We are a start-up making equipment for forest fire crews, and three brigades have agreed to use our first machines this season.
We need a tracked forest-fire prevention robot: a remotely driven scout that goes up a hillside ahead of the crew, measures conditions and sends back pictures. It does not fight the fire.

1. Ten robots a year. The crews will ask for changes after the first few, so a change must not scrap expensive tooling.
2. Standing ready to drive, it fits a pickup box space 800 mm long, 700 mm wide and 400 mm high. Two people lift it, so it weighs no more than 50 kg without added sensors.
3. It gets over a 150 mm rock or root, and descends a 40° bank under control.
4. It drives at 0.2 m/s or more on flat ground.
5. It carries 3 kg of added sensors on top.
6. It sends live video, air temperature and humidity by radio. From one spot the driver can see the ground 2 m ahead, and can also aim the view 30° above level.
7. It works hard for 30 minutes on a charge. The supply is 25.2 V nominal, to suit our 4 A charger for seven-cell lithium packs.
8. Anyone beside it can stop it by hand. After a stop or a loss of power it stays where it is, even on that bank or halfway over an obstacle.
9. It works in dust, leaf litter, mud and showers. Crews can adjust and replace worn running gear with hand tools.
10. It sells at a middle price: cost matters, but less than coming back down the hill. A small metalworking shop will build it, with no budget for moulds and two people assembling by hand.

# The design

**What the hillside asks**

The robot is 40 kg and the sensors 3 kg, so 43 × 9.81 = 422 N, or 211 N a side. On a 40° bank 422 × sin 40° = 271 N pulls it downhill.

**Decisions**

1. **Triangles that tumble.** The height limit allows wheels of 200 mm radius at most. Such a wheel meets a 150 mm edge 76° round from its lowest point, so most of the push goes into the rock. A fixed crawler with a raised nose would climb the step and is simpler, but it cannot aim the view or lift itself off a root. I choose two triangular tracks that run on their belts or turn over whole. With 286 mm between corners, a side bridges a 150 mm step at asin(150/286) = 32°.

2. **Arms that also aim the camera.** A tilting camera head would be lighter, but could not help the tail over a step. Each track hangs on a 245 mm arm that swings ±45° about a cross axle. The driven rear wheels, 140 mm in diameter, sit on legs keyed to that axle, so moving both arms pitches the whole body. With the edge of a belt pad foremost, a triangle's corner sweeps 165 + 56 = 221 mm. If the axle, of 12.5 mm radius, ran on behind the belts, that would leave about 11 mm, where a tumbling triangle could crush a hand. The axle therefore ends just outside its circlips, 20 mm short of the belts. With the arms swung fully down, a tumbling corner still passes the rear tyre at 324 − 221 − 70 = 33 mm. That crush point stays open: it needs a guard before release, since even the 25° swing that aims the view leaves only 81 mm.

3. **One motor for running and tumbling.** A second motor inside each triangle would need wires through a turning joint. Instead, a spring-closed tooth clutch ties the triangle to the track shaft, and it tumbles. When the coil opens the clutch, a 33-tooth sun gear drives three 20-tooth corner gears through idlers, and the belt runs.
   - The motor gives 6.5 N m at 120 rpm. Through 4:1 bevel gears that is 6.5 × 4 × 0.96 = 25 N m at 30 rpm, with 40 N m at the peak.
   - Belt speed: 30 × 33/20 × 9 × 32 mm / 60 = 0.24 m/s.
   - Belt pull: 25 × 20/33 / 0.0468 m = 324 N a side. The bank asks for 136 N.
   - Tumbling onto the step: 211 N × 0.165 m = 35 N m if the rear wheels carry nothing. That is above the rating, but within the 40 N m peak and the clutch's 50 N m.
   - The 20 mm track shaft carries the track 77 mm outside its outer bearing, and a rock under the belt's outer edge adds 45 mm: 211 × 0.122 = 26 N m, or 33 MPa in bending before shocks. These, with the notch of the keyway under the clutch, have still to be worked out.

4. **Worm drives for the arms.** The body's share on one arm is about (43 − 18)/2 = 12.5 kg, taking the tracks as 18 kg. That makes 12.5 × 9.81 × 0.245 = 30 N m. A servo of 2.7 N m through a 40:1 worm at 0.4 efficiency gives 43 N m, and 65 N m at the peak. The tumbling reaction could add 35 N m and use up that peak, but it also presses the rear wheels down, which relieves the arm. A worm lead angle near 5° may creep under vibration, so the servo's spring brake holds the arm. Hard stops lie at ±48°.

5. **A gear case sealed against mud.** A milled aluminium band between two sheet guides encloses all seven gears. V-rings, foam rings and shaft shoulders close the openings. If one idler takes the whole peak, its shaft sees 2 × 40/0.033 = 2.4 kN. The idler shafts therefore stand still and serve as posts between the star plates.

6. **A bought belt that opens.** A moulded rubber track would need a mould or force its catalogue length on the triangle. A modular belt of 36 links measures 1152 mm on a path of 1146 mm, so it closes by hand with a rod. Nylon shoes behind the straight runs slide out by up to 15 mm as it wears.

7. **A folded body.** Two 1.5 mm aluminium skins wrap flat 2 mm sides and screw to short angles. The arm loads go into 5 mm frame plates, not the skins. The hatch is acrylic and lets the radio through; a gutter under its gap drains through the rear panel. The air probe hangs under the sloping rear panel, in its shade. Sensors on the hatch would hold it shut, so a 4 mm rack forks round it and carries them on a bar behind the webcam. Its four screws go through the roof into the skin angles. A jolt of 5 g on 3 kg is 147 N. At 63 mm ahead of the front screws that makes 9.3 N m, or 55 MPa in the rack's two ears, where 6061-T6 yields at about 240 MPa, and pulls each front screw with 106 N.

8. **A stop that holds.** The button stands face up at the tail. One contact drops the motor supply. The other cuts the 24 V line that opens all brakes and clutches, so springs lock six brakes and two clutches. On the bank, the belt's pull comes to 136 × 0.0468 × 33/20 = 10.5 N m at each clutch, against 50 N m. Halfway over a step it can reach the 35 N m of tumbling.

9. **Cables.** The pack feeds a fuse board on its own deck, and three identical axis boards serve the six motors. Leads leave each side through two split grommets, with ties behind them, and loop to arm and leg. No wire enters a triangle.

**Making ten a year without moulds**

- Skins, sides, guides and decks: 5052 sheet, laser-cut and bent where needed.
- Arm, leg, star and frame plates, and the sensor rack: 6061, laser-cut, with bores and seats milled.
- Bearing bars, brackets and blocks: milled 6061, with dowels where they keep gears in mesh.
- Housings, shafts and short bushes: turned. Spur gears: hobbed from 42CrMo4.
- Sprockets: acetal, turned and milled. Shoes: milled PA6.
- Bought: motors, worm sets, bevel pairs, clutches, belts, rear wheels, bearings, seals, battery, computer, webcam and switches.

**Assembly and service**

1. Push the axle through its block, then slide on the worm wheels.
2. Lower the worms in between their bars; dowel and bolt the bars. Add servos, frame plates and sides.
3. Slide on the arms, built on their inner plates. Key on the rear legs, then close the arms.
4. Fit the battery deck with its boards, plug in the cables, and close nose and roof. Screw on the sensor rack, then close the rear panel.
5. Build each triangle's inner half on the bench and slide it onto its shaft. Add the sun gear with the three timing dowels pointing outward, close the case, then fit the outer sprockets and the outer star plate.
6. Wrap the belts with the shoes slid in, and push in the last rods.

With the nose skin off, each servo comes away forward with two screws. The nose skin comes off with every plug left in.

**Check against the brief**

1. Ten a year, open to change: met; no piece needs its own mould. Worm sets and bevel pairs are finished to order and may set the date of the first units.
2. Size: met, 725 × 598 × 360 mm. Mass: met, 40 kg.
3. Step of 150 mm: missed for now. The front has the reach, but needs the drives' peak torque, and is to be tested. The rear wheels have a radius of only 70 mm and cannot roll up the face, so the locked triangles and arms must lift the tail. That takes 47 N m, but the boards allow the track motors only 27 N m backward, and the arms alone cannot bring the tail forward. Before release the tail must be changed so that it climbs 150 mm, and tested. What lifts it, be it larger wheels, a rear track or driven legs, has still to be worked out, with the torque, length and mass that it takes. Bank of 40°: to be tested. The drives hold it, but the tread needs a grip of tan 40° = 0.84.
4. Speed: met, 0.24 m/s.
5. Payload of 3 kg: met. The torques above include it, and the rack on the roof holds it and lets the hatch open; two screws on the ledge ahead can also hold a second camera. Sensors up to 55 mm high keep the robot within the 400 mm.
6. View: aiming 30° up is met, with the arms 25° from the ready stance. The ground is to be tested. With the body level, the sight line over the nose falls 13° from 287 mm high and lands 1.2 m ahead, if the webcam's field reaches that low. In the ready stance, 15° nose up, the driver sees no ground and must first pitch the body down. Radio range and air readings: to be tested.
7. Endurance: to be tested. 16 Ah / 22.5 A gives 43 minutes with every drive at its rating, but peaks shorten it. Supply: met, 25.2 V with a 4 A charging input.
8. Stop by hand: met. Holding: to be tested on the bank and halfway over a step, since the brakes' holding torque is not yet known. On the step a track motor's brake must hold about 35/4 = 9 N m at the gearbox shaft; the maker must confirm that, or a stronger brake is needed.
9. Mud and showers: to be tested. Belt adjustment and replacement with hand tools: met. Changing an inner sprocket means opening the gear case, and is to be tested.
10. Price: not costed; bought parts and shop hours must be priced first. Shop limits: met.

The change to the tail is not yet in the model.

One limit remains for the driver: the robot tumbles forward only. With the mass centre about 120 mm behind the track hubs, 40 × 9.81 × 0.12 = 47 N m holds the tail down. Tipping backward over corners 143 mm away would take 56 N m, so the tail would rise first. The boards therefore limit backward torque on closed clutches to 27 N m for both tracks, and the robot reverses on its belts.

design.py (build123d, millimetres) builds the pieces and their assembly, and ends with product, the parts list, where each made piece names the folder of its shop programs. Its other words: bodies: what moves as one, the first standing still; joins: how the copies of a body hold; joints: a tree, each at 0 in the pose drawn; stops: copies that meet at the end of a range; couples: gears, screws, belts and cables; rolls: how it runs on the floor; cables: drawn only; order: each copy with the way it comes from, and how far; show: about six seconds of the product at work; along: threaded on before the wire is fixed; yearly: how many are made in a year; spec: the ratings, loads, sizes and flows of such a product; drives: what moves each axis; tools: tool points with their payload; tolerances: datums, sizes and fits that matter, by piece. Part 1 of 4:

FILE: design.py
"""Tracked forest-fire prevention robot: a folded aluminium body on a cross axle, two swinging arms with
triangular tracks that either run or tumble, and two rear legs with driven wheels."""

import functools
import math

from build123d import *


# ---------------------------------------------------------------- stock sizes
CLEAR = {2.5: 2.7, 3: 3.4, 4: 4.5, 5: 5.5, 6: 6.6}  # clearance holes
THREAD = {2.5: 0.45, 3: 0.5, 4: 0.7, 5: 0.8, 6: 1, 8: 1}  # coarse pitches, but for the M8 x 1 of the index sensor
SINK = 2.24  # ISO 10642 head, in thread diameters
LEAD_IN = 0.5  # chamfer on bores, spigots and shaft ends
EDGE_BREAK = 0.3  # on cut edges that a hand meets
BEARINGS = {"698": (8, 19, 6), "6002": (15, 32, 9), "6004": (20, 42, 12), "6804": (20, 32, 7), "6807": (35, 47, 7)}  # bore, outside, width
SEAT_GRIP, NEEDLE_GRIP = 0.02, 0.04  # seats in aluminium: N7 for ball bearings, R7 for drawn cups
SHAFT_KEY = (6, 6, 20, 3.5, 2.8)  # DIN 6885 A: width, height, length, depth in the shaft and in the hub
AXLE_KEY, MOTOR_KEY = (8, 7, 25, 4, 3.3), (3, 3, 12, 1.8, 1.4)
DOWEL, LONG_DOWEL, DOWEL_SLIP = (4, 10), 20, 0.02  # ISO 2338 m6; a hole that comes off its pin is reamed so much wider
NEEDLE_BEARING_BORE = 16  # shaft diameter, inside the needles
NEEDLE_BEARING_OD = 22  # outside diameter, once pressed in
NEEDLE_BEARING_L = 12  # width
NEEDLE_BEARING_NEEDLE = 2  # needle diameter
NEEDLE_BEARING_N = 22  # needles
NEEDLE_BEARING_WALL = 1.0  # cup wall
# DIN 471: thickness, groove, its width, band, lugs
CIRCLIPS = {8: (0.8, 7.6, 0.9, 1.5, 3.2), 12: (1, 11.5, 1.1, 1.8, 3.3), 20: (1.2, 19, 1.3, 2.6, 4), 25: (1.2, 23.9, 1.3, 3, 4.4)}
CLINCH = {3: (4.2, 6.3, 1.5), 4: (5.4, 7.9, 2)}  # self-clinching nuts: hole, body, height
STANDOFF_D, STANDOFF_L = 4.2, 8  # self-clinching standoffs under the boards

# ---------------------------------------------------------------- belt and triangle
PITCH, BELT_W, BELT_T, PAD_T = 32, 90, 11, 5.5
SPROCKET_Z, SIDE_ROWS = 9, 9  # teeth; belt pitches from corner to corner
BARREL_D, ROD_HEAD, DECK_T, BELT_SEAM = 8.6, (7.5, 0.8), 2, (0.8, 1)
BELT_WINDOW = (23, 10)  # in the deck of each link, over the sprockets' teeth
RIB_W, RIB_STEP, RIBS, SPROCKET_RIBS = 4.5, 9.5, 10, (2, 7)  # two ribs are left out for the sprockets
PAD_L, FINGER, FINGER_SLOPE, DIAMOND, GROOVE = 22, (4.6, 4), 2.5, 10, (1.3, 2.2)
KNUCKLE_L = 8
PIN_R = PITCH / 2 / math.sin(math.pi / SPROCKET_Z)
BELT_SLACK = 2  # on each side: the belt closes by hand, and stays free in frost and at its shortest
CENTRES = SIDE_ROWS * PITCH - BELT_SLACK  # from corner to corner
SPOKE = CENTRES / math.sqrt(3)
RUN_R = SPOKE / 2 + PIN_R  # from the hub to the hinges of a straight run
TRACK_X = 253
STAR_T, STAR_GAP, SPOKE_W, STAR_HOLLOW, STAR_TIP = 5, 56, 30, 210, 21
CAP_T, CAP_D, CAP_EAR, CAP_SCREWS, CAP_EDGE, CAP_RELIEF = 7, 22, 8, 25, 0.8, (15.5, 4.5)
CORNER_BEARING, STAR_LIP = "698", (16.5, 1)  # lip behind each corner's bearing: bore, thickness
GUIDE_T, GUIDE_AT, GUIDE_R, GUIDE_GAP = 2, 6, 28, 1  # the guides' corners; their gap round the hubs
CASE_T, CASE_GAP, CASE_BOSS = 4.5, 1.5, (145, 36, 5.5)  # the band between the guides: wall, gap over the teeth, place and radius of a screw's boss
CASE_VALLEY, CASE_VALLEY_IN, CASE_PIN = (61.5, 13), (54, 17), (44, 4.5)  # between two idlers: middle and radius, outside and inside; its dowel and screw
V_RING = (40, 6, 0.3)  # outside, fitted width, press on hub and guide
HUB_SKIRT, HUB_GASKET = (43, 37), (50, 38, 4)  # outside, bore; the gasket also its free thickness
SHOE, SHOE_RAMP, SHOE_TIP = (270, 10, 33), (15, 4), (64, 11)  # length, depth, width; ramp: length, drop; end of the tongue: middle, radius
SHOE_SCREWS, TAKE_UP = (76, 102), 15  # a shoe slides out on its slots as the belt wears

# ---------------------------------------------------------------- gears in the triangle
MODULE, SUN_Z, IDLER_Z, CORNER_Z, BACKLASH = 2, 33, 56, 20, 0.1
GEAR_W, SUN_HUB = 10, (36, 24)
IDLER_R = (SPOKE + MODULE * (SUN_Z - CORNER_Z) / 2) / 2
IDLER_BEARING, IDLER_LIP = "6002", 28
POST_D, POST_NECK, POST_SPIGOT, POST_TAP, POST_SHORT = 22, 18, 10, 13, 0.3  # the idlers' shafts, which stand still as posts between the star plates
HEX, PIN_D, TIMING_R = 12, 10, 11
HEX_BORE = HEX + 0.1  # one broach for gears and sprockets, which slide onto drawn hexagon bar
SPROCKET_W, SPROCKET_HUB, SPROCKET_POCKET = 8.5, (32, 20.7), 9.2
TOOTH = (4.5, 21.6, 1.5)  # of a sprocket: height over the hinges beside it, width there, corner radius
END_PLAY, PIN_PLAY, GUIDE_PLAY = 0.1, 0.4, 0.2

# ---------------------------------------------------------------- arms and rear legs
ARM, ARM_ANGLE, ARM_SWING = 245, 9, 45
LEG, WHEEL_D, WHEEL_W = 200, 140, 40
PLATE_T, GAP = 4, 40
ARM_X, LEG_X = 136, 134.5  # gap side of the inner plates
ARM_END, ARM_TOP, ARM_WAIST, ARM_HUMP = 52, 32, (80, 101, 70), (130, 20, 60)
LEG_END, LEG_W, LEG_STOP, LEG_WAIST = 40, 62, 36, (62, 111, 80)
ARM_SPACERS, LEG_SPACERS = ((52, 31), (112, 32)), ((85, 25),)
BAND_T, BAND_SUNK, BAND_TAB, BAND_PLAY = 2, 1, (8, 3, 10), 0.2  # tab: width, height, place
BAND_FROM, BAND_TAIL = {ARM_END: 55, LEG_END: 70}, {ARM_END: 23, LEG_END: 22}  # the tails reach the motor bracket, and shut the bevel gears in
BLOCK_T, BLOCK_H, BLOCK_SCREWS, ARM_BRIDGE = 8, 54, 44, 212
ARM_FLANGE, LEG_FLANGE = 75.5, 60.5  # from the shaft to the motor
BRACKET_T, BRACKET_WEB, BRACKET_SCREWS, BRACKET_DOWEL, HEAD_ROOM = 28, 8, (4.5, 23.5), 14, 6
ROOT_R, ROOT_BACK, ROOT_FORK, ROOT_SLOT, ROOT_STEP, ROOT_SCREWS, ROOT_SET = 22, 70, 32, 41, 13.4, ((44, 25), (63, 25)), 60
HOUSING_T = 6
HOUSINGS = {"6804": (58, 36, 4, 28.5, 48), "6004": (66, 47, 8, 37, 56)}  # flange, spigot, its length, lip, circle of the screws
ARM_BEARING, LIGHT_BEARING = "6004", "6804"  # the arms carry their tracks overhung; the light one serves legs and triangles
SHAFT_D, SHAFT_COLLAR, SPACER_L, STUB_D, STUB_L = 20, 23.6, 10, 10, 12
BEVEL_Z, PINION_Z, BEVEL_SHIFT, BEVEL_HUB = 60, 15, 0.3, (34, 24)
TRACK_BEVEL, WHEEL_BEVEL = (1.5, 12), (1, 8)  # module, face
PINION_GAP = 4  # between its hub and the motor
CLUTCH_D, FIELD_L, ROTOR_L, ARMATURE_T, ARMATURE_NOTCH = 80, 18, 22, 8, (6, 4, 3)  # notches: count, width, depth
INDEX_AT, INDEX_D, INDEX_L = 54, 8, 42  # inductive sensor that sees the spokes pass
# gear motors: diameter, gearbox, can, encoder and brake, boss, flange screw, place of the plug
TRACK_MOTOR, WHEEL_MOTOR, SERVO = (38, 46, 64, 22, 22, 3, 64), (38, 38, 46, 22, 22, 3, 60), (42, 50, 67, 36, 25, 4, 118)
MOTOR_PCD, MOTOR_SHAFT, MOTOR_KEY_AT, MOTOR_OUT, MOTOR_PLUG = 32, 8, 11, 20, (16, 12, 6)

HUB_Z = RUN_R + BELT_T / 2 + PAD_T
PIVOT_Y = ARM * math.cos(math.radians(ARM_ANGLE))
PIVOT_Z = HUB_Z + ARM * math.sin(math.radians(ARM_ANGLE))
LEG_ANGLE = math.degrees(math.asin((PIVOT_Z - WHEEL_D / 2) / LEG))
WHEEL_Y = PIVOT_Y + LEG * math.cos(math.radians(LEG_ANGLE))

# ---------------------------------------------------------------- cross axle and pivots
AXLE_D, AXLE_PLAY, AXLE_L, AXLE_END = 25, 0.03, 374, (24, 2)  # it ends just outside its circlips, clear of the tumbling triangles
SLEEVE_D, SLEEVE_BORE, SLEEVE_FROM, SLEEVE_HEX, SLEEVE_FLANGE, SLEEVE_PCD = 35, 26, 52, 32, (54, 10), 45
BUSH_OD, BUSH_FLANGE, BUSH_PLAY, LONG_BUSH, SHORT_BUSH, PLAIN_BUSH = 28, (35, 1.5), 0.03, 16.5, 5.5, 15
THRUST_WASHER = (35, 1)  # on the axle, at each end of an arm's hub
SLEEVE_PLAY, SLEEVE_CORNERS, SLEEVE_NECK, SLEEVE_CONES = 0.02, 34, (31.8, 1), (3, 6)  # in the bearing; over the hexagon's corners; neck behind it; lead-ins
RING_D, RING_OUT, RING_FLANGE, RING_PCD, RING_MOUTH = 53, 121, (72, 6), 63, 38
SEAL_D, SEAL_W, SNAP_RING = 44, 7, (1.5, 48.2, 1.6, 2.3)  # snap ring SB 47: thickness, groove, its width, band
WORM_M, WORM_D, WORM_WHEEL_Z, WORM_L, WORM_X = 2.5, 30, 40, 40, 56
WORM_NECK, WORM_TAIL, WORM_SLOT, WORM_PLAY, WORM_FLOAT = 20, 68, 15, 0.2, 0.1
WORM_WHEEL_W, WORM_WHEEL_WEB, WORM_WHEEL_HUB = 18, (82, 8), (44, 42, 76)  # web: diameter, thickness; hub: diameter, from, to
WORM_WHEEL_SET = 14.5  # from the wheel's middle to the set screw that holds it along the sleeve
WORM_ANGLE = math.degrees(math.asin(WORM_M / WORM_D))
WORM_LEAD = math.pi * WORM_M / math.cos(math.radians(WORM_ANGLE))
WORM_H = (WORM_D + WORM_WHEEL_Z * WORM_LEAD / math.pi) / 2
ENCODER_D, ENCODER_W, ENCODER_HUB, READER, READER_FOOT = 76, 8, (50, 10), (28, 16, 20), 3.5
CARRIER_D, CARRIER_BORE, ARM_STOP, STOP_PIN, STOP_PIN_R = 72, 25.2, 48, (8, 45), 27  # the arm's hard stop lies behind its soft limit

# ---------------------------------------------------------------- inner frame
FRAME_T, FRAME_L, FRAME_TOP, FRAME_KNEE, FRAME_FOOT = 5, 116, 92, 42, 39
BAR_H, BAR_SCREWS, BAR_DOWEL, BEARING_BAR = 46, 26, (10, 18), (40, 12)  # bar: inner face, thickness
MOUNT, MOUNT_SPOT, MOUNT_BORE, MOUNT_WEB = (60, 20), (24, 17), 17, 8  # the servo's mount: width, thickness
BAR_LIP, AXLE_BLOCK_T, AXLE_BLOCK_R, AXLE_BLOCK_TAP = 27, 30, 26, 15
WORM_COVER_W, WORM_COVER_SCREWS, WORM_COVER_TAP = 170, ((-12, 0), (12, 0)), 6

# ---------------------------------------------------------------- body: s runs to the rear and h up from the cross axle
NOSE_UP, BODY_W, SKIN_T, SIDE_T = 15, 228, 1.5, 2
ROOF_H, LEDGE_H, TAIL_S, TAIL_ANGLE = 157, 119, 214, 59
ROOF_BEND, VALLEY, SHOULDER, NOSE = (8, 25), (-108, 120), (-218, 20), (-307, -9, 50)  # s, radius; the nose also h
LAP = (-116, -160)
LAP_SCREWS = (-128, (-47, -23, 23, 47))  # the inner two may also take the foot of a second camera
ANGLE_LEG, ANGLE_T, ANGLE_L, ANGLE_HOLE = 25, 4, 16, 18
ROOF_ANGLES, LEDGE_ANGLES, FRONT_ANGLES, FLOOR_ANGLES, REAR_ANGLES = (42, 184), (-146, -182), (50, 125), (58,), (64, 190)
RAIL_END, RAIL_SCREWS = -50, (-105, -58)  # the floor rails carry battery and axis boards
REAR_W, REAR_T = 250, 4
HATCH, HATCH_W, HATCH_T, HATCH_PLAY = (34, 193), 150, 3, 0.5
HINGE_L, HINGE_LEAF, HINGE_T, HINGE_PIN, HINGE_SCREWS = 60, 14, 1, 4, (14, 9)
STOP, STOP_W, STOP_T, STOP_SCREWS, MAGNET = (10, 208), 168, 6, (17, 47), (50, 6, 2)  # the frame under the hatch
GUTTER, GUTTER_LIP, STOP_WINDOW, FINGER_NOTCH = (6, 4.5), 2, 56, 20  # gutter: width, depth; the notch lies behind the webcam
DRAIN, DRAIN_AT = (12, 8), 11  # slots in the rear panel, under the ends of the gutter
TOGGLE_S, PLUGS = 141, (130, 46, 12)
GROMMETS, GROMMET_D, GROMMET_BORE, GROMMET_LIP, BUNDLE = ((-28, 65), (-112, 14)), 20, 11, 2.5, 10.6
CAMERA, CAMERA_AT, CAMERA_FOOT = (66, 32, 14, 5), (-58, 156), (40, 24)
RACK, RACK_W, RACK_T, RACK_IN = (-38, 194), 226, 4, (12, 156)  # the sensor rack, from and to; its opening round the hatch: from, width
RACK_HOLES = (-21, 18, 60)  # for the sensors' screws: middle, steps along and across
STOP_CHAMBER = (20, 44)  # sealed contact chamber of the stop button
# The stop button stands on a shelf behind the tail's right corner, below the roof's edge and 45 beside the open hatch
SHELF_T, SHELF_W, SHELF_Y, SHELF_RUN, SHELF_OUT = 3, 56, -113, (52, 100), 67
SHELF_FOOT, BUTTON_Y, BUTTON_OUT = 92, -120, 45  # its lower screws; the button and the outer screws across the tail
GLAND, PROBE, CHARGE = (70, -66), (70, -30), (96, -6)  # down the rear panel and across it
STOP_LEAD = 5.5
SIDE_X = BODY_W / 2 - SIDE_T
FRAME_X = SIDE_X - FRAME_T
FLOOR_H = NOSE[1] - NOSE[2]

# ---------------------------------------------------------------- battery and boards
BATTERY, BATTERY_S, BATTERY_PAD, BATTERY_LINER, SQUEEZE = (110, 44, 215), -225, 6, 4, 0.25
PAD, PAD_H, CUSHION = (100, 18), 11, (36, 132)
DECK_SHEET, DECK_W, DECK_FOOT, DECK_SCREWS = 2, 214, (44, 22), (37, 15)  # feet and screws: rear, front
DECK_WINDOW, PACK_SOCKET, PACK_X = (30, 18), (16, 8.5, 8), 85  # the pack's XT60 socket: width, height, depth; its place across the body
WINDOW_R, EDGING = 6, (0.8, 2)  # the rubber strip round the leads' windows: wall, grip
XT60_POLES, XT30_POLES = 7.2, 5
TRAY_AT, TRAY_ANGLE, TRAY, TRAY_T, TRAY_ANGLES = (98, 95), -45, (122, 218), 2, 37
TRAY_WINDOWS = (((-28, -5), (34, 34)), ((-45, -55), (20, 24)))  # place and size: for the leads, and for the webcam's angled plug
BOARD_T, AXIS_BOARD, AXIS_STEP, POWER_BOARD, POWER_AT, BOARD_EDGE = 1.6, (104, 68), 71, (90, 76), (8, 52), 4
FUSE_BOARD, FUSE_H, FUSE_HOLES = (130, 48), -26, ((-61, -14), (-61, 8), (-12, 8), (61, -14), (61, 8))
COMPUTER, COMPUTER_HOLES, COMPUTER_AT = (85, 56), (58, 49, 10), (10, -54)
# sockets on the boards: place on the board
AXIS_SOCKETS = {"supply": (45, 0), "motor 1": (45, -17), "motor 2": (45, 17), "encoder 1": (-3, -28), "encoder 2": (-3, 28), "aid 1": (-27, -28), "aid 2": (-27, 28), "link in": (-46, -17.5), "link out": (-46, 17.5)}
POWER_SOCKETS = {"feed": (-34, -2), "computer": (19.5, -31), "control": (39, -23), "stop": (39, -7), "toggle": (39, 10), "link": (-10, -16), "charge": (-11, 31.5)}
FUSE_SOCKETS = {"battery": (-44, -12), "feed": (-14, -15), "drive 1": (56, 18), "drive 2": (0, 18), "drive 3": (-56, 18)}


# ================================================================ shared geometry
def polar(r, angle):
    return (r * math.cos(math.radians(angle)), r * math.sin(math.radians(angle)))


def tangents(circles, grow=0.0):
    """The straights of a line that runs anticlockwise round circles (x, y, r); r < 0 is a hollow, r = 0 a corner."""
    lines = []
    for (x1, y1, r1), (x2, y2, r2) in zip(circles, circles[1:]):
        way = math.atan2(y2 - y1, x2 - x1) + math.asin(max(-1, min(1, (r1 - r2) / math.hypot(x2 - x1, y2 - y1))))
        out = Vector(math.sin(way), -math.cos(way))
        lines.append((Vector(x1, y1) + out * (r1 + grow), Vector(x2, y2) + out * (r2 + grow)))
    return lines


def run(lines):
    """Those straights and the arcs between them."""
    edges = [Edge.make_line(a, b) for a, b in lines]
    return edges + [Edge.make_tangent_arc(b, b - a, c) for (a, b), (c, _) in zip(lines, lines[1:]) if (c - b).length > 1e-6]


def outline(circles):
    lines = tangents([*circles, circles[0]])
    (a, b), c = lines[-1], lines[0][0]
    return Face(Wire(run(lines) + ([Edge.make_tangent_arc(b, b - a, c)] if (c - b).length > 1e-6 else [])))


def sheet_section(circles, thickness):
    """Section of a bent sheet whose outer face runs round the circles."""
    outer, inner = tangents(circles), tangents(circles, -thickness)
    return Face(Wire(run(outer) + run(inner) + [Edge.make_line(outer[0][0], inner[0][0]), Edge.make_line(outer[-1][1], inner[-1][1])]))


def mirrored(half):
    """Circles of an outline that is symmetric about x, from those above x, right to left."""
    return [*half, *[(x, -y, r) for x, y, r in half[::-1] if y]]


def steps(rows, edge=LEAD_IN):
    """Corners (r, z) of a turned face from rows (diameter, from, to); an outside corner is chamfered where its step has room."""
    points = []
    for k, (d, z0, z1) in enumerate(rows):
        before, after = rows[k - 1][0] if k else 0, rows[k + 1][0] if k + 1 < len(rows) else 0
        c0, c1 = (edge if d - other >= 4 * edge else 0 for other in (before, after))
        points += [(d / 2 - c0, z0), (d / 2, z0 + c0)][not c0:] + [(d / 2, z1 - c1), (d / 2 - c1, z1)][:1 + bool(c1)]
    return points


def bore_steps(rows, edge=LEAD_IN):
    """The same for a bore: both mouths are chamfered."""
    points = [(d / 2, z) for d, z0, z1 in rows for z in (z0, z1)]
    (r0, z0), (r1, z1) = points[0], points[-1]
    return [(r0 + edge, z0), (r0, z0 + edge), *points[1:-1], (r1, z1 - edge), (r1 + edge, z1)] if edge else points


def half_section(outside, bore=None, edge=LEAD_IN):
    """Half section of a turned piece about z."""
    inside = bore_steps(bore, edge) if bore else [(0, outside[0][1]), (0, outside[-1][2])]
    return Plane.XZ * Face(Wire.make_polygon(steps(outside, edge) + inside[::-1]))


@functools.cache
def tapped(d, depth):
    """Room of a blind thread below z = 0, with its core hole and the drill's point."""
    core, floor = (d - THREAD[d]) / 2, depth + 3 * THREAD[d]
    with BuildPart() as room:
        with BuildSketch(Plane.XZ):
            Polygon((0, 0), (0, -floor - 0.6 * core), (core, -floor), (core, -depth), (d / 2, -depth), (d / 2, 0), align=None)
        revolve(axis=Axis.Z)
    return room.part


@functools.cache
def reamed(depth):
    """Room of a blind dowel hole below z = 0; the drill goes a little deeper."""
    r, core = DOWEL[0] / 2, DOWEL[0] / 2 - 0.1
    with BuildPart() as room:
        with BuildSketch(Plane.XZ):
            Polygon((0, 0), (0, -depth - 2), (core, -depth - 1.3), (core, -depth), (r, -depth), (r, 0), align=None)
        revolve(axis=Axis.Z)
    return room.part


def lead_in(d, z):
    """Room of the chamfer on a seat that begins at z, inside a wider bore."""
    return Solid.make_cone(d / 2 + LEAD_IN, d / 2, LEAD_IN, Plane.XY.offset(z))


def facing(at, way):
    return Location(Plane(at, z_dir=way))


def involute(r, base):
    angle = math.acos(min(base / r, 1))
    return math.tan(angle) - angle


def flank(module, teeth, shift=0.0, backlash=BACKLASH, helix=0.0):
    """Radius and half angle of a 20 degree tooth, from the root fillet to the tip; then the root radius."""
    stretch = 1 / math.cos(math.radians(helix))
    pitch = module * stretch * teeth / 2
    base = pitch * math.cos(math.atan(math.tan(math.radians(20)) * stretch))
    half = (module * stretch * (math.pi / 2 + 2 * shift * math.tan(math.radians(20))) - backlash) / 2 / pitch + involute(pitch, base)
    low, tip = pitch + module * (shift - 1), pitch + module * (shift + 1)
    return [(r, half - involute(r, base)) for r in (low + (tip - low) * k / 5 for k in range(6))], pitch + module * (shift - 1.25)


def gear_face(module, teeth, helix=0.0, turn=0.0):
    """Involute teeth; one is centred on the angle turn."""
    points, root = flank(module, teeth, helix=helix)
    at = lambda r, a: Vector(r * math.cos(a), r * math.sin(a))
    edges, step = [], 2 * math.pi / teeth
    for k in range(teeth):
        mid = math.radians(turn) + k * step
        rise, fall = [at(r, mid - a) for r, a in points], [at(r, mid + a) for r, a in points[::-1]]
        edges += [Edge.make_spline(rise), Edge.make_three_point_arc(rise[-1], at(points[-1][0], mid), fall[0]), Edge.make_spline(fall)]
        edges.append(Edge.make_three_point_arc(fall[-1], at(root, mid + step / 2), at(points[0][0], mid + step - points[0][1])))
    return Face(Wire(edges))


def hexagon(flats):
    with BuildSketch() as section:
        RegularPolygon(flats / 2, 6, major_radius=False)
    return section.sketch


def keyed_bore(d, key, turn=0):
    with BuildSketch() as bore:
        Circle(d / 2)
        Rectangle(d / 2 + key[4], key[0], rotation=turn, align=(Align.MIN, Align.CENTER))
    return bore.sketch


def keyway(d, key, z):
    """Room of a closed keyway on the +x side of a shaft."""
    with BuildPart() as room:
        with BuildSketch(Plane((d / 2 - key[3], 0, z), x_dir=(0, 0, 1), z_dir=(1, 0, 0))):
            SlotOverall(key[2], key[0])
        extrude(amount=key[1])
    return room.part


UP = (Align.CENTER, Align.CENTER, Align.MIN)
DOWN = (Align.CENTER, Align.CENTER, Align.MAX)
FLIP = Rot(180, 0, 0)


# ================================================================ shell; x is s, y is h, z runs across
UPPER_SKIN = [(TAIL_S, ROOF_H, 0), (ROOF_BEND[0], ROOF_H - ROOF_BEND[1], ROOF_BEND[1]), (VALLEY[0], LEDGE_H + VALLEY[1], -VALLEY[1]), (LAP[1], LEDGE_H, 0)]
REAR_TOP, REAR_WAY = Vector(TAIL_S, ROOF_H - SKIN_T), Vector(polar(1, 180 + TAIL_ANGLE))
REAR_L = (ROOF_H - FLOOR_H - 2 * SKIN_T) / math.sin(math.radians(TAIL_ANGLE))
REAR_FOOT = REAR_TOP + REAR_WAY * REAR_L
NOSE_SKIN = [(LAP[0], LEDGE_H - SKIN_T, 0), (SHOULDER[0], LEDGE_H - SKIN_T - SHOULDER[1], SHOULDER[1]), NOSE, (REAR_FOOT.X - 2, FLOOR_H, 0)]
RAIL_H = FLOOR_H + SKIN_T + ANGLE_T
DECK_GAP = BATTERY_LINER * (1 - SQUEEZE)
DECK_H = RAIL_H + BATTERY[1] + DECK_GAP + DECK_SHEET
BATTERY_H = RAIL_H + BATTERY[1] / 2
DECK_ENDS = [BATTERY_S + way * (BATTERY[0] / 2 + DECK_GAP + DECK_SHEET) for way in (1, -1)]
DECK = [
    (DECK_ENDS[0] + DECK_FOOT[0], RAIL_H + DECK_SHEET, 0),
    (DECK_ENDS[0] + DECK_SHEET, RAIL_H + 2 * DECK_SHEET, -DECK_SHEET),
    (DECK_ENDS[0] - 2 * DECK_SHEET, DECK_H - 2 * DECK_SHEET, 2 * DECK_SHEET),
    (DECK_ENDS[1] + 2 * DECK_SHEET, DECK_H - 2 * DECK_SHEET, 2 * DECK_SHEET),
    (DECK_ENDS[1] - DECK_SHEET, RAIL_H + 2 * DECK_SHEET, -DECK_SHEET),
    (DECK_ENDS[1] - DECK_FOOT[1], RAIL_H + DECK_SHEET, 0),
]
ANGLE_X = SIDE_X - ANGLE_HOLE


def lying(point, along):
    """A frame on a sheet: x along its section, z out of it, y across the body."""
    along = Vector(along).normalized()
    return Location(Plane(point, x_dir=along, z_dir=(along.Y, -along.X, 0)))


ROOF = lying((0, ROOF_H), (-1, 0)) * Rot(0, 0, 180)  # x is s on this and on the next two
LEDGE = lying((0, LEDGE_H), (-1, 0)) * Rot(0, 0, 180)
FLOOR = lying((0, FLOOR_H), (1, 0))
SLOPE, FRONT = (lying(a, b - a) for a, b in (tangents(UPPER_SKIN)[1], tangents(NOSE_SKIN)[1]))
REAR = lying(REAR_TOP, -REAR_WAY) * Location((0, 0, REAR_T), (0, 0, 180))  # x runs down the panel
TRAY_TOP = lying(TRAY_AT, polar(-1, TRAY_ANGLE)) * Location((0, 0, TRAY_T), (0, 0, 180))
DECK_TOP = lying((BATTERY_S, DECK_H), (-1, 0)) * Rot(0, 0, 180)
DECK_WALL = lying((DECK_ENDS[0], 0), (0, 1)) * Rot(0, 0, -90)  # its rear wall: x runs to the left, y is h
DECK_OPENING = DECK_WALL * Pos(-PACK_X, BATTERY_H)
# Each skin angle, or screw station of a floor rail: the frame on the outer face above it, the depth to the angle, and what it holds.
STATIONS = [
    *[(ROOF * Pos(s), SKIN_T, "roof") for s in ROOF_ANGLES],
    (LEDGE * Pos(LEDGE_ANGLES[0]), 2 * SKIN_T, "upper"),
    (LEDGE * Pos(LEDGE_ANGLES[1], 0, -SKIN_T), SKIN_T, "nose"),
    *[(FRONT * Pos(run_), SKIN_T, "nose") for run_ in FRONT_ANGLES],
    *[(FLOOR * Pos(s), SKIN_T, "nose") for s in FLOOR_ANGLES],
    *[(FLOOR * Pos(s), SKIN_T, "rail") for s in RAIL_SCREWS],
    *[(REAR * Pos(run_), REAR_T, "rear") for run_ in REAR_ANGLES],
    *[(TRAY_TOP * Pos(run_), TRAY_T, "tray") for run_ in (-TRAY_ANGLES, TRAY_ANGLES)],
]
LAP_SPOTS = [LEDGE * Pos(LAP_SCREWS[0], y) for y in LAP_SCREWS[1]]
DECK_STATIONS = (DECK_ENDS[0] + DECK_SCREWS[0], DECK_ENDS[1] - DECK_SCREWS[1])
DECK_SPOTS = [lying((s, RAIL_H + DECK_SHEET), (-1, 0)) * Pos(0, y) for s in DECK_STATIONS for y in (-ANGLE_X, ANGLE_X)]
STOP_SPOTS = [ROOF * Pos(STOP_SCREWS[0], y) for y in (-STOP_SCREWS[1], STOP_SCREWS[1])]
HINGE_SPOTS = {leaf: [ROOF * Pos(HATCH[1] + leaf * HINGE_SCREWS[1], y) for y in (-HINGE_SCREWS[0], HINGE_SCREWS[0])] for leaf in (1, -1)}
CAMERA_SEAT = SLOPE * Pos((SLOPE.position.X - CAMERA_AT[0] - CAMERA[2] / 2) / -SLOPE.x_axis.direction.X)
CAMERA_CABLE, CAMERA_SLOT = 11, (18, 10)  # under the foot, beside its screw; a USB plug passes it
SHELF_BEND, SHELF_END = ((REAR * Pos(run_, 0, z)).position for run_, z in zip(SHELF_RUN, (2 * SHELF_T, 0)))
SHELF_H = SHELF_BEND.Y + 2 * SHELF_T
SHELF = [(SHELF_BEND.X + SHELF_OUT, SHELF_H, 0), (SHELF_BEND.X, SHELF_BEND.Y, 2 * SHELF_T), (SHELF_END.X, SHELF_END.Y, 0)]
SHELF_SHARED = (REAR_ANGLES[0], -ANGLE_X)  # this screw goes on into a skin angle, which takes the blow on the button
SHELF_SPOTS = [(SHELF_FOOT, -ANGLE_X), (REAR_ANGLES[0], BUTTON_Y), (SHELF_FOOT, BUTTON_Y)]
SHELF_SIDE = Pos(0, 0, (REAR * Pos(0, SHELF_Y)).position.Z)
BUTTON_SEAT = lying((SHELF_BEND.X + BUTTON_OUT, SHELF_H), (-1, 0)) * Pos(0, SHELF_Y - BUTTON_Y)


def angle_screws(*holds):
    return [frame * Pos(0, y) for frame, _, what in STATIONS if what in holds for y in (-ANGLE_X, ANGLE_X)]


def side_screws():
    """s and h of the screw that holds each angle to the side panel."""
    return [tuple((frame * Pos(0, 0, -depth - ANGLE_HOLE)).position)[:2] for frame, depth, _ in STATIONS]


def board_holes(size):
    return [(x * (size[0] / 2 - BOARD_EDGE), y * (size[1] / 2 - BOARD_EDGE)) for x in (-1, 1) for y in (-1, 1)]


AXIS_PLACES = [DECK_TOP * Pos(0, y) for y in (AXIS_STEP, 0, -AXIS_STEP)]  # left, middle, right
COMPUTER_SPOTS = [(COMPUTER_HOLES[2] + x * COMPUTER_HOLES[0] / 2, y * COMPUTER_HOLES[1] / 2) for x in (-1, 1) for y in (-1, 1)]


def cut_edges(skin):
    """Both edges of each face that runs through the sheet."""
    across = lambda edge: abs(edge.length - SKIN_T) < 0.01
    return [edge for face in skin.faces() if any(map(across, face.edges())) for edge in face.edges() if not across(edge)]


def make_upper_skin(brushed=True):
    with BuildPart() as skin:
        extrude(sheet_section(UPPER_SKIN, SKIN_T), BODY_W / 2, both=True)
        with Locations(ROOF * Pos(sum(HATCH) / 2)):
            Box(HATCH[1] - HATCH[0], HATCH_W, 4 * SKIN_T, mode=Mode.SUBTRACT)
        with Locations(ROOF * Pos(HATCH[0])):
            Hole(FINGER_NOTCH / 2, 2 * SKIN_T)
        if brushed:
            chamfer(cut_edges(skin), EDGE_BREAK)
        with Locations(*angle_screws("roof", "upper"), *LAP_SPOTS, *STOP_SPOTS, *HINGE_SPOTS[1]):
            Hole(CLEAR[3] / 2, 2 * SKIN_T)
        with Locations(CAMERA_SEAT):
            Hole(CLEAR[4] / 2, 2 * SKIN_T)
            with Locations((0, CAMERA_CABLE)):
                Box(*CAMERA_SLOT, 4 * SKIN_T, mode=Mode.SUBTRACT)
    return skin.part


def make_nose_skin(brushed=True):
    with BuildPart() as skin:
        extrude(sheet_section(NOSE_SKIN, SKIN_T), BODY_W / 2, both=True)
        if brushed:
            chamfer(cut_edges(skin), EDGE_BREAK)
        with Locations(*angle_screws("upper", "nose", "rail")):
            Hole(CLEAR[3] / 2, 3 * SKIN_T)
        with Locations(*LAP_SPOTS):
            Hole(CLINCH[3][0] / 2, 3 * SKIN_T)
    return skin.part


def make_side_panel():
    inside = lambda circle: (*circle[:2], circle[2] - SKIN_T)
    lap = [(LAP[0] + 1, LEDGE_H - k * SKIN_T, 0) for k in (1, 2)]
    with BuildPart() as panel:
        with BuildSketch():
            add(outline([(REAR_TOP.X, REAR_TOP.Y, 0), *map(inside, UPPER_SKIN[1:3]), *lap, *map(inside, NOSE_SKIN[1:3]), (REAR_FOOT.X, REAR_FOOT.Y, 0)]))
            Circle(RING_D / 2 + 0.25, mode=Mode.SUBTRACT)
            with PolarLocations(RING_PCD / 2, 4, 45):
                Circle(CLEAR[4] / 2, mode=Mode.SUBTRACT)
            with Locations(*side_screws()):
                Circle(CLEAR[3] / 2, mode=Mode.SUBTRACT)
            with Locations(*GROMMETS):
                Circle(GROMMET_D / 2, mode=Mode.SUBTRACT)
        extrude(amount=SIDE_T)
    return panel.part


RAIL = (DECK_ENDS[1] - DECK_FOOT[1], RAIL_END)
RAIL_STATIONS = (*DECK_STATIONS, *RAIL_SCREWS)


def angle_holes(stations):
    return [mouth for z in stations for mouth in (facing((ANGLE_HOLE, 0, z), (0, -1, 0)), facing((0, ANGLE_HOLE, z), (-1, 0, 0)))]


def angle_bar(start, end, stations):
    """Both legs are tapped alike, so that one piece serves both sides."""
    with BuildPart() as angle:
        with BuildSketch(Plane.XY.offset(start)):
            Rectangle(ANGLE_LEG, ANGLE_T, align=Align.MIN)
            Rectangle(ANGLE_T, ANGLE_LEG, align=Align.MIN)
        extrude(amount=end - start)
        with Locations(*angle_holes(stations)):
            Hole(3 / 2, ANGLE_T + 1)  # M3
    return angle.part


def make_skin_angle():
    return angle_bar(-ANGLE_L / 2, ANGLE_L / 2, [0])


def make_floor_rail():
    """z is s."""
    return angle_bar(*RAIL, RAIL_STATIONS)


def make_rear_panel():
    """White plastic, wider than the body; x runs down it, and its outer face is z = 0."""
    with BuildPart() as panel:
        with BuildSketch():
            with Locations((REAR_L / 2 + 0.5, 0)):
                RectangleRounded(REAR_L + 1, REAR_W, 4)
            with Locations(*[(x, y) for x in REAR_ANGLES for y in (-ANGLE_X, ANGLE_X)]):
                Circle(CLEAR[3] / 2, mode=Mode.SUBTRACT)
            with Locations(*SHELF_SPOTS):
                Circle(CLEAR[3] / 2, mode=Mode.SUBTRACT)
            with Locations(GLAND, PROBE, CHARGE):
                Circle(12.2 / 2, mode=Mode.SUBTRACT)
            with Locations((DRAIN_AT, -HATCH_W / 2), (DRAIN_AT, HATCH_W / 2)):
                SlotOverall(*DRAIN, mode=Mode.SUBTRACT)
        extrude(amount=-REAR_T)
    return panel.part


def make_stop_shelf():
    """Holds the stop button face up, clear of the tail and of the hatch's sweep; its yellow is the button's background."""
    with BuildPart() as shelf:
        extrude(sheet_section(SHELF, SHELF_T), SHELF_W / 2, both=True)
        with Locations(BUTTON_SEAT):
            Hole(22.3 / 2, 2 * SHELF_T)
        with Locations(*[REAR * Pos(x, y - SHELF_Y, SHELF_T) for x, y in (SHELF_SHARED, *SHELF_SPOTS)]):
            Hole(CLEAR[3] / 2, 2 * SHELF_T)
    return shelf.part


def make_hatch():
    """x is s; its top is z = 0, flush with the roof."""
    with BuildPart() as hatch:
        with BuildSketch():
            with Locations((sum(HATCH) / 2, 0)):
                RectangleRounded(HATCH[1] - HATCH[0] - 2 * HATCH_PLAY, HATCH_W - 2 * HATCH_PLAY, 1)
            with Locations((TOGGLE_S, 0)):
                Circle(12.2 / 2, mode=Mode.SUBTRACT)
            with Locations((PLUGS[0], -PLUGS[1]), (PLUGS[0], PLUGS[1])):
                Circle(PLUGS[2] / 2, mode=Mode.SUBTRACT)
            with Locations((HATCH[1] - HINGE_SCREWS[1], -HINGE_SCREWS[0]), (HATCH[1] - HINGE_SCREWS[1], HINGE_SCREWS[0])):
                Circle(CLEAR[3] / 2, mode=Mode.SUBTRACT)
        extrude(amount=-HATCH_T)
        with Locations((MAGNET[0], 0, -HATCH_T)):
            Hole(MAGNET[1] / 2 + 0.05, MAGNET[2])
    return hatch.part


STOP_LEDGE = HATCH_T - SKIN_T
STOP_HOLES = [tuple(spot.position)[::2] for spot in STOP_SPOTS + HINGE_SPOTS[1]]
STOP_OPENING = (STOP_WINDOW, HATCH[1] - GUTTER[0] / 2 - GUTTER_LIP, HATCH_W - GUTTER[0] - 2 * GUTTER_LIP)  # from, to, width


def make_hatch_stop():
    """A frame with a gutter under the gap round the hatch, which drains through the rear panel. x is s; z = 0 lies against the roof."""
    with BuildPart() as stop:
        with BuildSketch():
            with Locations((sum(STOP) / 2, 0)):
                RectangleRounded(STOP[1] - STOP[0], STOP_W, 4)
            with Locations((sum(STOP_OPENING[:2]) / 2, 0)):
                RectangleRounded(STOP_OPENING[1] - STOP_OPENING[0], STOP_OPENING[2], 6, mode=Mode.SUBTRACT)
            with Locations(*STOP_HOLES):
                Circle(CLEAR[3] / 2, mode=Mode.SUBTRACT)
        extrude(amount=-STOP_T)
        with Locations((sum(HATCH) / 2, 0)):
            Box(HATCH[1] - HATCH[0], HATCH_W, STOP_LEDGE, align=DOWN, mode=Mode.SUBTRACT)
        with BuildSketch():
            with Locations((HATCH[0], 0), (HATCH[1], 0)):
                SlotCenterToCenter(HATCH_W, GUTTER[0], rotation=90)
            with Locations((HATCH[0], -HATCH_W / 2), (HATCH[0], HATCH_W / 2)):
                Rectangle(STOP[1], GUTTER[0], align=(Align.MIN, Align.CENTER))
            with Locations((HATCH[0], 0)):
                Circle(FINGER_NOTCH / 2)
        extrude(amount=-GUTTER[1], mode=Mode.SUBTRACT)
        with Locations((MAGNET[0], 0, -STOP_LEDGE)):
            Hole(MAGNET[1] / 2 + 0.05, MAGNET[2])
    return stop.part


RACK_OUTLINE = mirrored([
    (RACK_IN[0] + 8, RACK_IN[1] / 2 - 8, -8),
    (RACK[1] - 6, RACK_IN[1] / 2 + 6, 6),
    (RACK[1] - 6, RACK_W / 2 - 6, 6),
    (RACK[0] + 6, RACK_W / 2 - 6, 6),
])


def make_sensor_rack():
    """Forks round the hatch, and carries added sensors on its front bar, behind the webcam. x is s; z = 0 lies on the roof."""
    with BuildPart() as rack:
        with BuildSketch():
            add(outline(RACK_OUTLINE))
            with Locations(*[(s, y) for s in ROOF_ANGLES for y in (-ANGLE_X, ANGLE_X)]):
                Circle(CLEAR[3] / 2, mode=Mode.SUBTRACT)
            with Locations((RACK_HOLES[0], 0)), GridLocations(RACK_HOLES[1], RACK_HOLES[2], 2, 4):
                Circle(4 / 2, mode=Mode.SUBTRACT)  # M4
        extrude(amount=RACK_T)
        chamfer([edge for end in (0, -1) for edge in rack.faces().sort_by(Axis.Z)[end].outer_wire().edges()], EDGE_BREAK)
    return rack.part


def make_battery_deck():
    with BuildPart() as deck:
        extrude(sheet_section(DECK, DECK_SHEET), DECK_W / 2, both=True)
        with Locations(*DECK_SPOTS):
            Hole(CLEAR[3] / 2, 2 * DECK_SHEET)
        with BuildSketch(Plane(DECK_OPENING)):
            RectangleRounded(*DECK_WINDOW, WINDOW_R)  # for the battery's plug
        extrude(amount=-DECK_SHEET, mode=Mode.SUBTRACT)
        with Locations(*[place * Pos(spot) for place in AXIS_PLACES for spot in AXIS_HOLES], *[DECK_WALL * Pos(x, FUSE_H + y) for x, y in FUSE_HOLES]):
            Hole(STANDOFF_D / 2, 2 * DECK_SHEET)
    return deck.part


def make_battery_pad():
    with BuildPart() as pad:
        with BuildSketch():
            RectangleRounded(*PAD, 4)
        extrude(amount=BATTERY_PAD)
    return pad.part


def make_battery_liner():
    """Foam between the pack and the deck, under the heads of the standoffs."""
    with BuildPart() as liner:
        with BuildSketch():
            RectangleRounded(BATTERY[0] - 8, BATTERY[2], 4)
        extrude(amount=BATTERY_LINER)
    return liner.part


def make_battery_cushion():
    """The same foam before and behind the pack; the rear one covers the heads of the fuse board's standoffs."""
    with BuildPart() as cushion:
        with BuildSketch():
            RectangleRounded(*CUSHION, 4)
        extrude(amount=BATTERY_LINER)
    return cushion.part


def make_board_tray():
    """Its top is z = 0."""
    with BuildPart() as tray:
        with BuildSketch():
            RectangleRounded(*TRAY, 4)
            for place, size in TRAY_WINDOWS:
                with Locations(place):
                    RectangleRounded(*size, WINDOW_R, mode=Mode.SUBTRACT)
            with GridLocations(2 * TRAY_ANGLES, 2 * ANGLE_X, 2, 2):
                Circle(CLEAR[3] / 2, mode=Mode.SUBTRACT)
            with Locations(*[Vector(POWER_AT) + spot for spot in board_holes(POWER_BOARD)], *[Vector(COMPUTER_AT) + spot for spot in COMPUTER_SPOTS]):
                Circle(STANDOFF_D / 2, mode=Mode.SUBTRACT)
        extrude(amount=-TRAY_T)
    return tray.part


def bare_board(size, holes):
    with BuildPart() as board:
        with BuildSketch():
            RectangleRounded(*size, 2)
            with Locations(*holes):
                Circle(3.2 / 2, mode=Mode.SUBTRACT)
        extrude(amount=BOARD_T)
    return board.part


AXIS_HOLES = board_holes((AXIS_BOARD[0] - 10, AXIS_BOARD[1]))


def make_axis_board():
    return bare_board(AXIS_BOARD, AXIS_HOLES)


def make_fuse_board():
    return bare_board(FUSE_BOARD, FUSE_HOLES)


def make_power_board():
    return bare_board(POWER_BOARD, board_holes(POWER_BOARD))


# ================================================================ inner frame
BAR_STATIONS = [way * (BEARING_BAR[0] + BEARING_BAR[1] / 2) for way in (-1, 1)]
BAR_ROWS = (WORM_H - BAR_SCREWS / 2, WORM_H + BAR_SCREWS / 2)
WORM_COVER = lying((0, WORM_H + BAR_H / 2), (-1, 0))
READER_H = ENCODER_D / 2 + 0.4 + READER[1] / 2
BAR_DOWELS = [(way * BAR_DOWEL[0], way * BAR_DOWEL[1]) for way in (-1, 1)]
MOUNT_SCREWS, MOUNT_DOWELS = ([(way * MOUNT_SPOT[0], way * hand * MOUNT_SPOT[1]) for way in (-1, 1)] for hand in (1, -1))
MOTOR_SPOTS = [polar(MOTOR_PCD / 2, a) for a in (45, 135, 225, 315)]
STOP_PIN_AT = polar(STOP_PIN_R, 90 + ARM_ANGLE + NOSE_UP)


def make_frame_plate():
    """Symmetric front to rear, so that one piece serves both sides; z runs outward."""
    corner, knee = FRAME_L / 2 - 6, FRAME_KNEE + 6
    with BuildPart() as plate:
        with BuildSketch():
            add(outline([(0, 0, FRAME_FOOT), (corner, knee, 6), (corner, FRAME_TOP - 6, 6), (-corner, FRAME_TOP - 6, 6), (-corner, knee, 6)]))
            Circle(RING_D / 2, mode=Mode.SUBTRACT)
            with PolarLocations(RING_PCD / 2, 4, 45):
                Circle(CLEAR[4] / 2, mode=Mode.SUBTRACT)
            with Locations(GROMMETS[0], (-GROMMETS[0][0], GROMMETS[0][1])):
                Circle(GROMMET_D / 2 + 3, mode=Mode.SUBTRACT)
            with Locations(*[(s, WORM_H) for s in BAR_STATIONS]):
                Circle((DOWEL[0] + DOWEL_SLIP) / 2, mode=Mode.SUBTRACT)
        extrude(amount=FRAME_T)
        with Locations(*[(s, h, FRAME_T) for s in BAR_STATIONS for h in BAR_ROWS]):
            CounterSinkHole(CLEAR[5] / 2, SINK * 5 / 2, counter_sink_angle=90)
    return plate.part


def bar_ends(*rows):
    return [facing((way * FRAME_X, y, BEARING_BAR[1] / 2), (way, 0, 0)) for way in (-1, 1) for y in rows]


def at_worms(spots):
    return [(way * WORM_X + x, y) for way in (-1, 1) for x, y in spots]

def make_bearing_bar():
    """x runs across the body; the bearings go in from z = thickness. Dowels place it on the axle block, and the servos and frame plates on it."""
    thick, (_, outside, width) = BEARING_BAR[1], BEARINGS["6002"]
    with BuildPart() as bar:
        Box(2 * FRAME_X, BAR_H, thick, align=UP)
        with Locations((-WORM_X, 0, thick), (WORM_X, 0, thick)):
            CounterBoreHole(BAR_LIP / 2, (outside - SEAT_GRIP) / 2, width)
        chamfer(bar.edges().filter_by(GeomType.CIRCLE).group_by(Axis.Z)[-1], LEAD_IN)
        with Locations((0, -BAR_SCREWS / 2), (0, BAR_SCREWS / 2)):
            Hole(CLEAR[6] / 2)
        with Locations(*BAR_DOWELS):
            Hole((DOWEL[0] + DOWEL_SLIP) / 2)
        with Locations(*at_worms(MOUNT_DOWELS)):
            Hole(DOWEL[0] / 2)
        with Locations(*at_worms(MOUNT_SCREWS)):
            Hole(4 / 2)  # M4, used on the front bar only
        with Locations(*bar_ends(-BAR_SCREWS / 2, BAR_SCREWS / 2)):
            add(tapped(5, 12), mode=Mode.SUBTRACT)
        with Locations(*bar_ends(0)):
            add(reamed(DOWEL[1] - FRAME_T + 0.5), mode=Mode.SUBTRACT)
    return bar.part


def make_servo_mount():
    """The servo's flange lies at z = 0. Both come off the front bar together, by two screws that face the nose."""
    with BuildPart() as mount:
        Box(MOUNT[0], BAR_H, MOUNT[1], align=UP)
        Hole(MOUNT_BORE / 2)
        Hole((SERVO[4] + 0.02) / 2, 3)
        chamfer(mount.faces().sort_by(Axis.Z)[0].inner_wires()[0].edges(), LEAD_IN)
        with Locations(*[(x, y, MOUNT[1]) for x, y in MOTOR_SPOTS]):
            CounterBoreHole(CLEAR[4] / 2, 8 / 2, MOUNT[1] - MOUNT_WEB)
        with Locations(*MOUNT_SCREWS):
            Hole(CLEAR[4] / 2)
        with Locations(*MOUNT_DOWELS):
            Hole((DOWEL[0] + DOWEL_SLIP) / 2)
    return mount.part


KEY_TURN = NOSE_UP - LEG_ANGLE  # all three keys of the cross axle point along the rear legs


def bar_place(s, way):
    return Location(Plane((s, WORM_H, 0), x_dir=(0, 0, 1), z_dir=(way, 0, 0)))


BLOCK_DOWELS = [bar_place(way * BEARING_BAR[0], -way) * Pos(spot) * FLIP for way in (-1, 1) for spot in BAR_DOWELS]
BLOCK_DOWEL_DEPTH, READER_TAP = LONG_DOWEL - BEARING_BAR[1] + 0.5, 6
READER_SPOTS = [facing((x, READER_H, way * AXLE_BLOCK_T / 2), (0, 0, way)) for way in (-1, 1) for x in (-READER[2] / 2, READER[2] / 2)]


def make_axle_block():
    half, foot = BEARING_BAR[0], WORM_H - BAR_H / 2
    with BuildPart() as block:
        with BuildSketch():
            add(outline([(0, 0, AXLE_BLOCK_R), (half, foot, 0), (half, foot + BAR_H, 0), (-half, foot + BAR_H, 0), (-half, foot, 0)]))
            add(keyed_bore(AXLE_D, AXLE_KEY, KEY_TURN), mode=Mode.SUBTRACT)
            with Locations(STOP_PIN_AT):
                Circle(STOP_PIN[0] / 2, mode=Mode.SUBTRACT)
        extrude(amount=AXLE_BLOCK_T / 2, both=True)
        with Locations(*[facing((way * half, h, 0), (way, 0, 0)) for way in (-1, 1) for h in BAR_ROWS]):
            add(tapped(6, AXLE_BLOCK_TAP), mode=Mode.SUBTRACT)
        with Locations(*BLOCK_DOWELS):
            add(reamed(BLOCK_DOWEL_DEPTH), mode=Mode.SUBTRACT)
        with Locations(facing((0, -AXLE_BLOCK_R, 0), (0, -1, 0))):
            Hole(6 / 2, AXLE_BLOCK_R)  # M6 set screw
        with Locations(*[WORM_COVER * Pos(spot) for spot in WORM_COVER_SCREWS]):
            add(tapped(3, WORM_COVER_TAP), mode=Mode.SUBTRACT)
        with Locations(*READER_SPOTS):
            add(tapped(3, READER_TAP), mode=Mode.SUBTRACT)
    return block.part


def make_worm_cover():
    """Lies on the bearing bars, and keeps cables and fingers that come through the hatch off the greased worms."""
    with BuildPart() as cover:
        with BuildSketch():
            RectangleRounded(2 * sum(BEARING_BAR), WORM_COVER_W, 4)
            with Locations(*WORM_COVER_SCREWS):
                Circle(CLEAR[3] / 2, mode=Mode.SUBTRACT)
        extrude(amount=SKIN_T)
    return cover.part


# ================================================================ cross axle and arm pivots
ROOT_X = LEG_X + (ROOT_STEP + GAP) / 2
AXLE = [(AXLE_END[0], -AXLE_L / 2, AXLE_END[1] - AXLE_L / 2), (AXLE_D - AXLE_PLAY, AXLE_END[1] - AXLE_L / 2, AXLE_L / 2 - AXLE_END[1]), (AXLE_END[0], AXLE_L / 2 - AXLE_END[1], AXLE_L / 2)]
AXLE_CLIP = ARM_X + GAP + PLATE_T + THRUST_WASHER[1] + END_PLAY  # two circlips hold arms and legs in against the axle block
SLEEVE_TO = ARM_X + SLEEVE_FLANGE[1]
BUSH_DEEP = PLAIN_BUSH + 0.5
NECK_FROM = WORM_WHEEL_HUB[2] + SLEEVE_CONES[0]
NECK_TO = NECK_FROM + SLEEVE_NECK[1]
SLEEVE = [(SLEEVE_CORNERS, SLEEVE_FROM, NECK_TO), (SLEEVE_D - SLEEVE_PLAY, NECK_TO, ARM_X), (SLEEVE_FLANGE[0], ARM_X, SLEEVE_TO)]
SLEEVE_LEAD = [  # diameter and z, from the nose to the bearing's seat
    (SLEEVE_NECK[0], SLEEVE_FROM),
    (SLEEVE_CORNERS, SLEEVE_FROM + SLEEVE_CONES[0]),
    (SLEEVE_CORNERS, WORM_WHEEL_HUB[2]),
    (SLEEVE_NECK[0], NECK_FROM),
    (SLEEVE_NECK[0], NECK_TO),
    (SLEEVE_D - SLEEVE_PLAY, NECK_TO + SLEEVE_CONES[1]),
]
SLEEVE_FLATS = (NECK_FROM + NECK_TO) / 2 - SLEEVE_FROM
SLEEVE_IN = [(BUSH_OD, SLEEVE_FROM, SLEEVE_FROM + BUSH_DEEP), (SLEEVE_BORE, SLEEVE_FROM + BUSH_DEEP, SLEEVE_TO - BUSH_DEEP), (BUSH_OD, SLEEVE_TO - BUSH_DEEP, SLEEVE_TO)]
SLEEVE_DOWELS = [(0, -SLEEVE_PCD / 2), (0, SLEEVE_PCD / 2)]
OUTER_BUSH = [(BUSH_OD + 0.08, BUSH_FLANGE[1] - SHORT_BUSH, 0), (BUSH_FLANGE[0], 0, BUSH_FLANGE[1])]
OUTER_BUSH_IN, BUSH_EDGE = [(AXLE_D + 0.25, BUSH_FLANGE[1] - SHORT_BUSH, BUSH_FLANGE[1])], 0.3  # only the sleeve centres the arm
RING_FLOOR = RING_OUT - 2
RING = [(RING_FLANGE[0], FRAME_X - RING_FLANGE[1], FRAME_X), (RING_D - 0.03, FRAME_X, RING_OUT)]
RING_SHOULDER = RING_FLOOR - SEAL_W
RING_CLIP = RING_SHOULDER - BEARINGS["6807"][2]
RING_IN = [(BEARINGS["6807"][1] - SEAT_GRIP, FRAME_X - RING_FLANGE[1], RING_SHOULDER), (SEAL_D, RING_SHOULDER, RING_FLOOR), (RING_MOUTH, RING_FLOOR, RING_OUT)]
WORM = [(15, -WORM_TAIL, -BEARING_BAR[0]), (WORM_NECK, -BEARING_BAR[0], -WORM_L / 2), (WORM_D + 2 * WORM_M, -WORM_L / 2, WORM_L / 2), (WORM_NECK, WORM_L / 2, BEARING_BAR[0] - WORM_PLAY), (15, BEARING_BAR[0] - WORM_PLAY, BEARING_BAR[0] + 10)]
WORM_ROOT_R = WORM_D / 2 - 1.25 * WORM_M
WORM_ROOT_W = WORM_LEAD / 2 + 2 * BACKLASH - 2.5 * WORM_M * math.tan(math.radians(20))
WORM_SOCKET = MOTOR_OUT - 2
CARRIER_FROM = AXLE_BLOCK_T / 2 + THRUST_WASHER[1]
ENCODER_X = WORM_WHEEL_HUB[1] - ENCODER_HUB[1] - ENCODER_W
CARRIER = [(CARRIER_D, CARRIER_FROM, ENCODER_X), (SLEEVE_D - 0.02, ENCODER_X, SLEEVE_FROM)]
CARRIER_IN = [(CARRIER_BORE, CARRIER_FROM, SLEEVE_FROM)]
STOP_SLOT = STOP_PIN[0] + 0.4
STOP_ARC = ARM_STOP - math.degrees((STOP_SLOT - STOP_PIN[0]) / 2 / STOP_PIN_R)
HEX_PLAY = 0.14  # across the flats of sleeve and carrier in the worm wheel, whose set screw takes it up on the sleeve


def make_cross_axle():
    with BuildPart() as axle:
        revolve(half_section(AXLE, edge=1), Axis.Z)
        chamfer(axle.edges().filter_by(GeomType.CIRCLE).group_by(SortBy.RADIUS)[-1], EDGE_BREAK)
        add([keyway(AXLE_D, AXLE_KEY, z) for z in (-ROOT_X, 0, ROOT_X)], mode=Mode.SUBTRACT)
        with Locations(Pos(0, 0, AXLE_CLIP), FLIP * Pos(0, 0, AXLE_CLIP)):
            add(make_ring(AXLE_D + 1, *CIRCLIPS[AXLE_D][1:3]), mode=Mode.SUBTRACT)
    return axle.part


def make_pivot_sleeve():
    """z is the distance from the robot's middle. The flats run out in a neck, from which a cone leads seal and bearing on to their seat."""
    with BuildPart() as sleeve:
        revolve(half_section(SLEEVE, SLEEVE_IN), Axis.Z)
        with BuildSketch(Plane.XZ):
            Polygon((SLEEVE_D, SLEEVE_FROM), (SLEEVE_D, SLEEVE_LEAD[-1][1]), *[(d / 2, z) for d, z in SLEEVE_LEAD[::-1]], align=None)
        revolve(axis=Axis.Z, mode=Mode.SUBTRACT)
        with BuildSketch(Plane.XY.offset(SLEEVE_FROM)):
            Circle(SLEEVE_D)
            add(hexagon(SLEEVE_HEX - HEX_PLAY), mode=Mode.SUBTRACT)
        extrude(amount=SLEEVE_FLATS, mode=Mode.SUBTRACT)
        with Locations((0, 0, SLEEVE_TO)), PolarLocations(SLEEVE_PCD / 2, 6):
            Hole(4 / 2, SLEEVE_FLANGE[1])  # M4
        with Locations(*[(x, y, SLEEVE_TO) for x, y in SLEEVE_DOWELS]):
            Hole(DOWEL[0] / 2, SLEEVE_FLANGE[1])
    return sleeve.part


def make_wheel_carrier():
    """Carries worm wheel and encoder ring on the axle until the sleeve enters the wheel; the ends of its slot stop the arm.
    z is the distance from the robot's middle."""
    with BuildPart() as carrier:
        revolve(half_section(CARRIER, CARRIER_IN), Axis.Z)
        with BuildSketch(Plane.XY.offset(WORM_WHEEL_HUB[1])):
            Circle(SLEEVE_D)
            add(hexagon(SLEEVE_HEX - HEX_PLAY), mode=Mode.SUBTRACT)
        extrude(amount=SLEEVE_FROM - WORM_WHEEL_HUB[1], mode=Mode.SUBTRACT)
        with BuildSketch(Plane.XY.offset(CARRIER_FROM)):
            SlotArc(Edge.make_circle(STOP_PIN_R, start_angle=270 - STOP_ARC, end_angle=270 + STOP_ARC), STOP_SLOT)
        extrude(amount=ENCODER_X - CARRIER_FROM, mode=Mode.SUBTRACT)
    return carrier.part


def make_short_bush():
    """In the arm's outer plate; the leg root shuts its flange in. The flange's underside is z = 0."""
    with BuildPart() as bush:
        revolve(half_section(OUTER_BUSH, OUTER_BUSH_IN, BUSH_EDGE), Axis.Z)
    return bush.part


def make_pivot_ring():
    """Seal and bearing go in from the flange; the bearing lies between a shoulder and a snap ring."""
    _, groove, width, _ = SNAP_RING
    with BuildPart() as ring:
        revolve(half_section(RING, RING_IN), Axis.Z)
        add(lead_in(SEAL_D, RING_SHOULDER), mode=Mode.SUBTRACT)
        with Locations((0, 0, RING_CLIP)):
            Cylinder(groove / 2, width, align=DOWN, mode=Mode.SUBTRACT)
        with Locations((0, 0, FRAME_X)), PolarLocations(RING_PCD / 2, 4, 45):
            Hole(4 / 2, RING_FLANGE[1])  # M4
    return ring.part
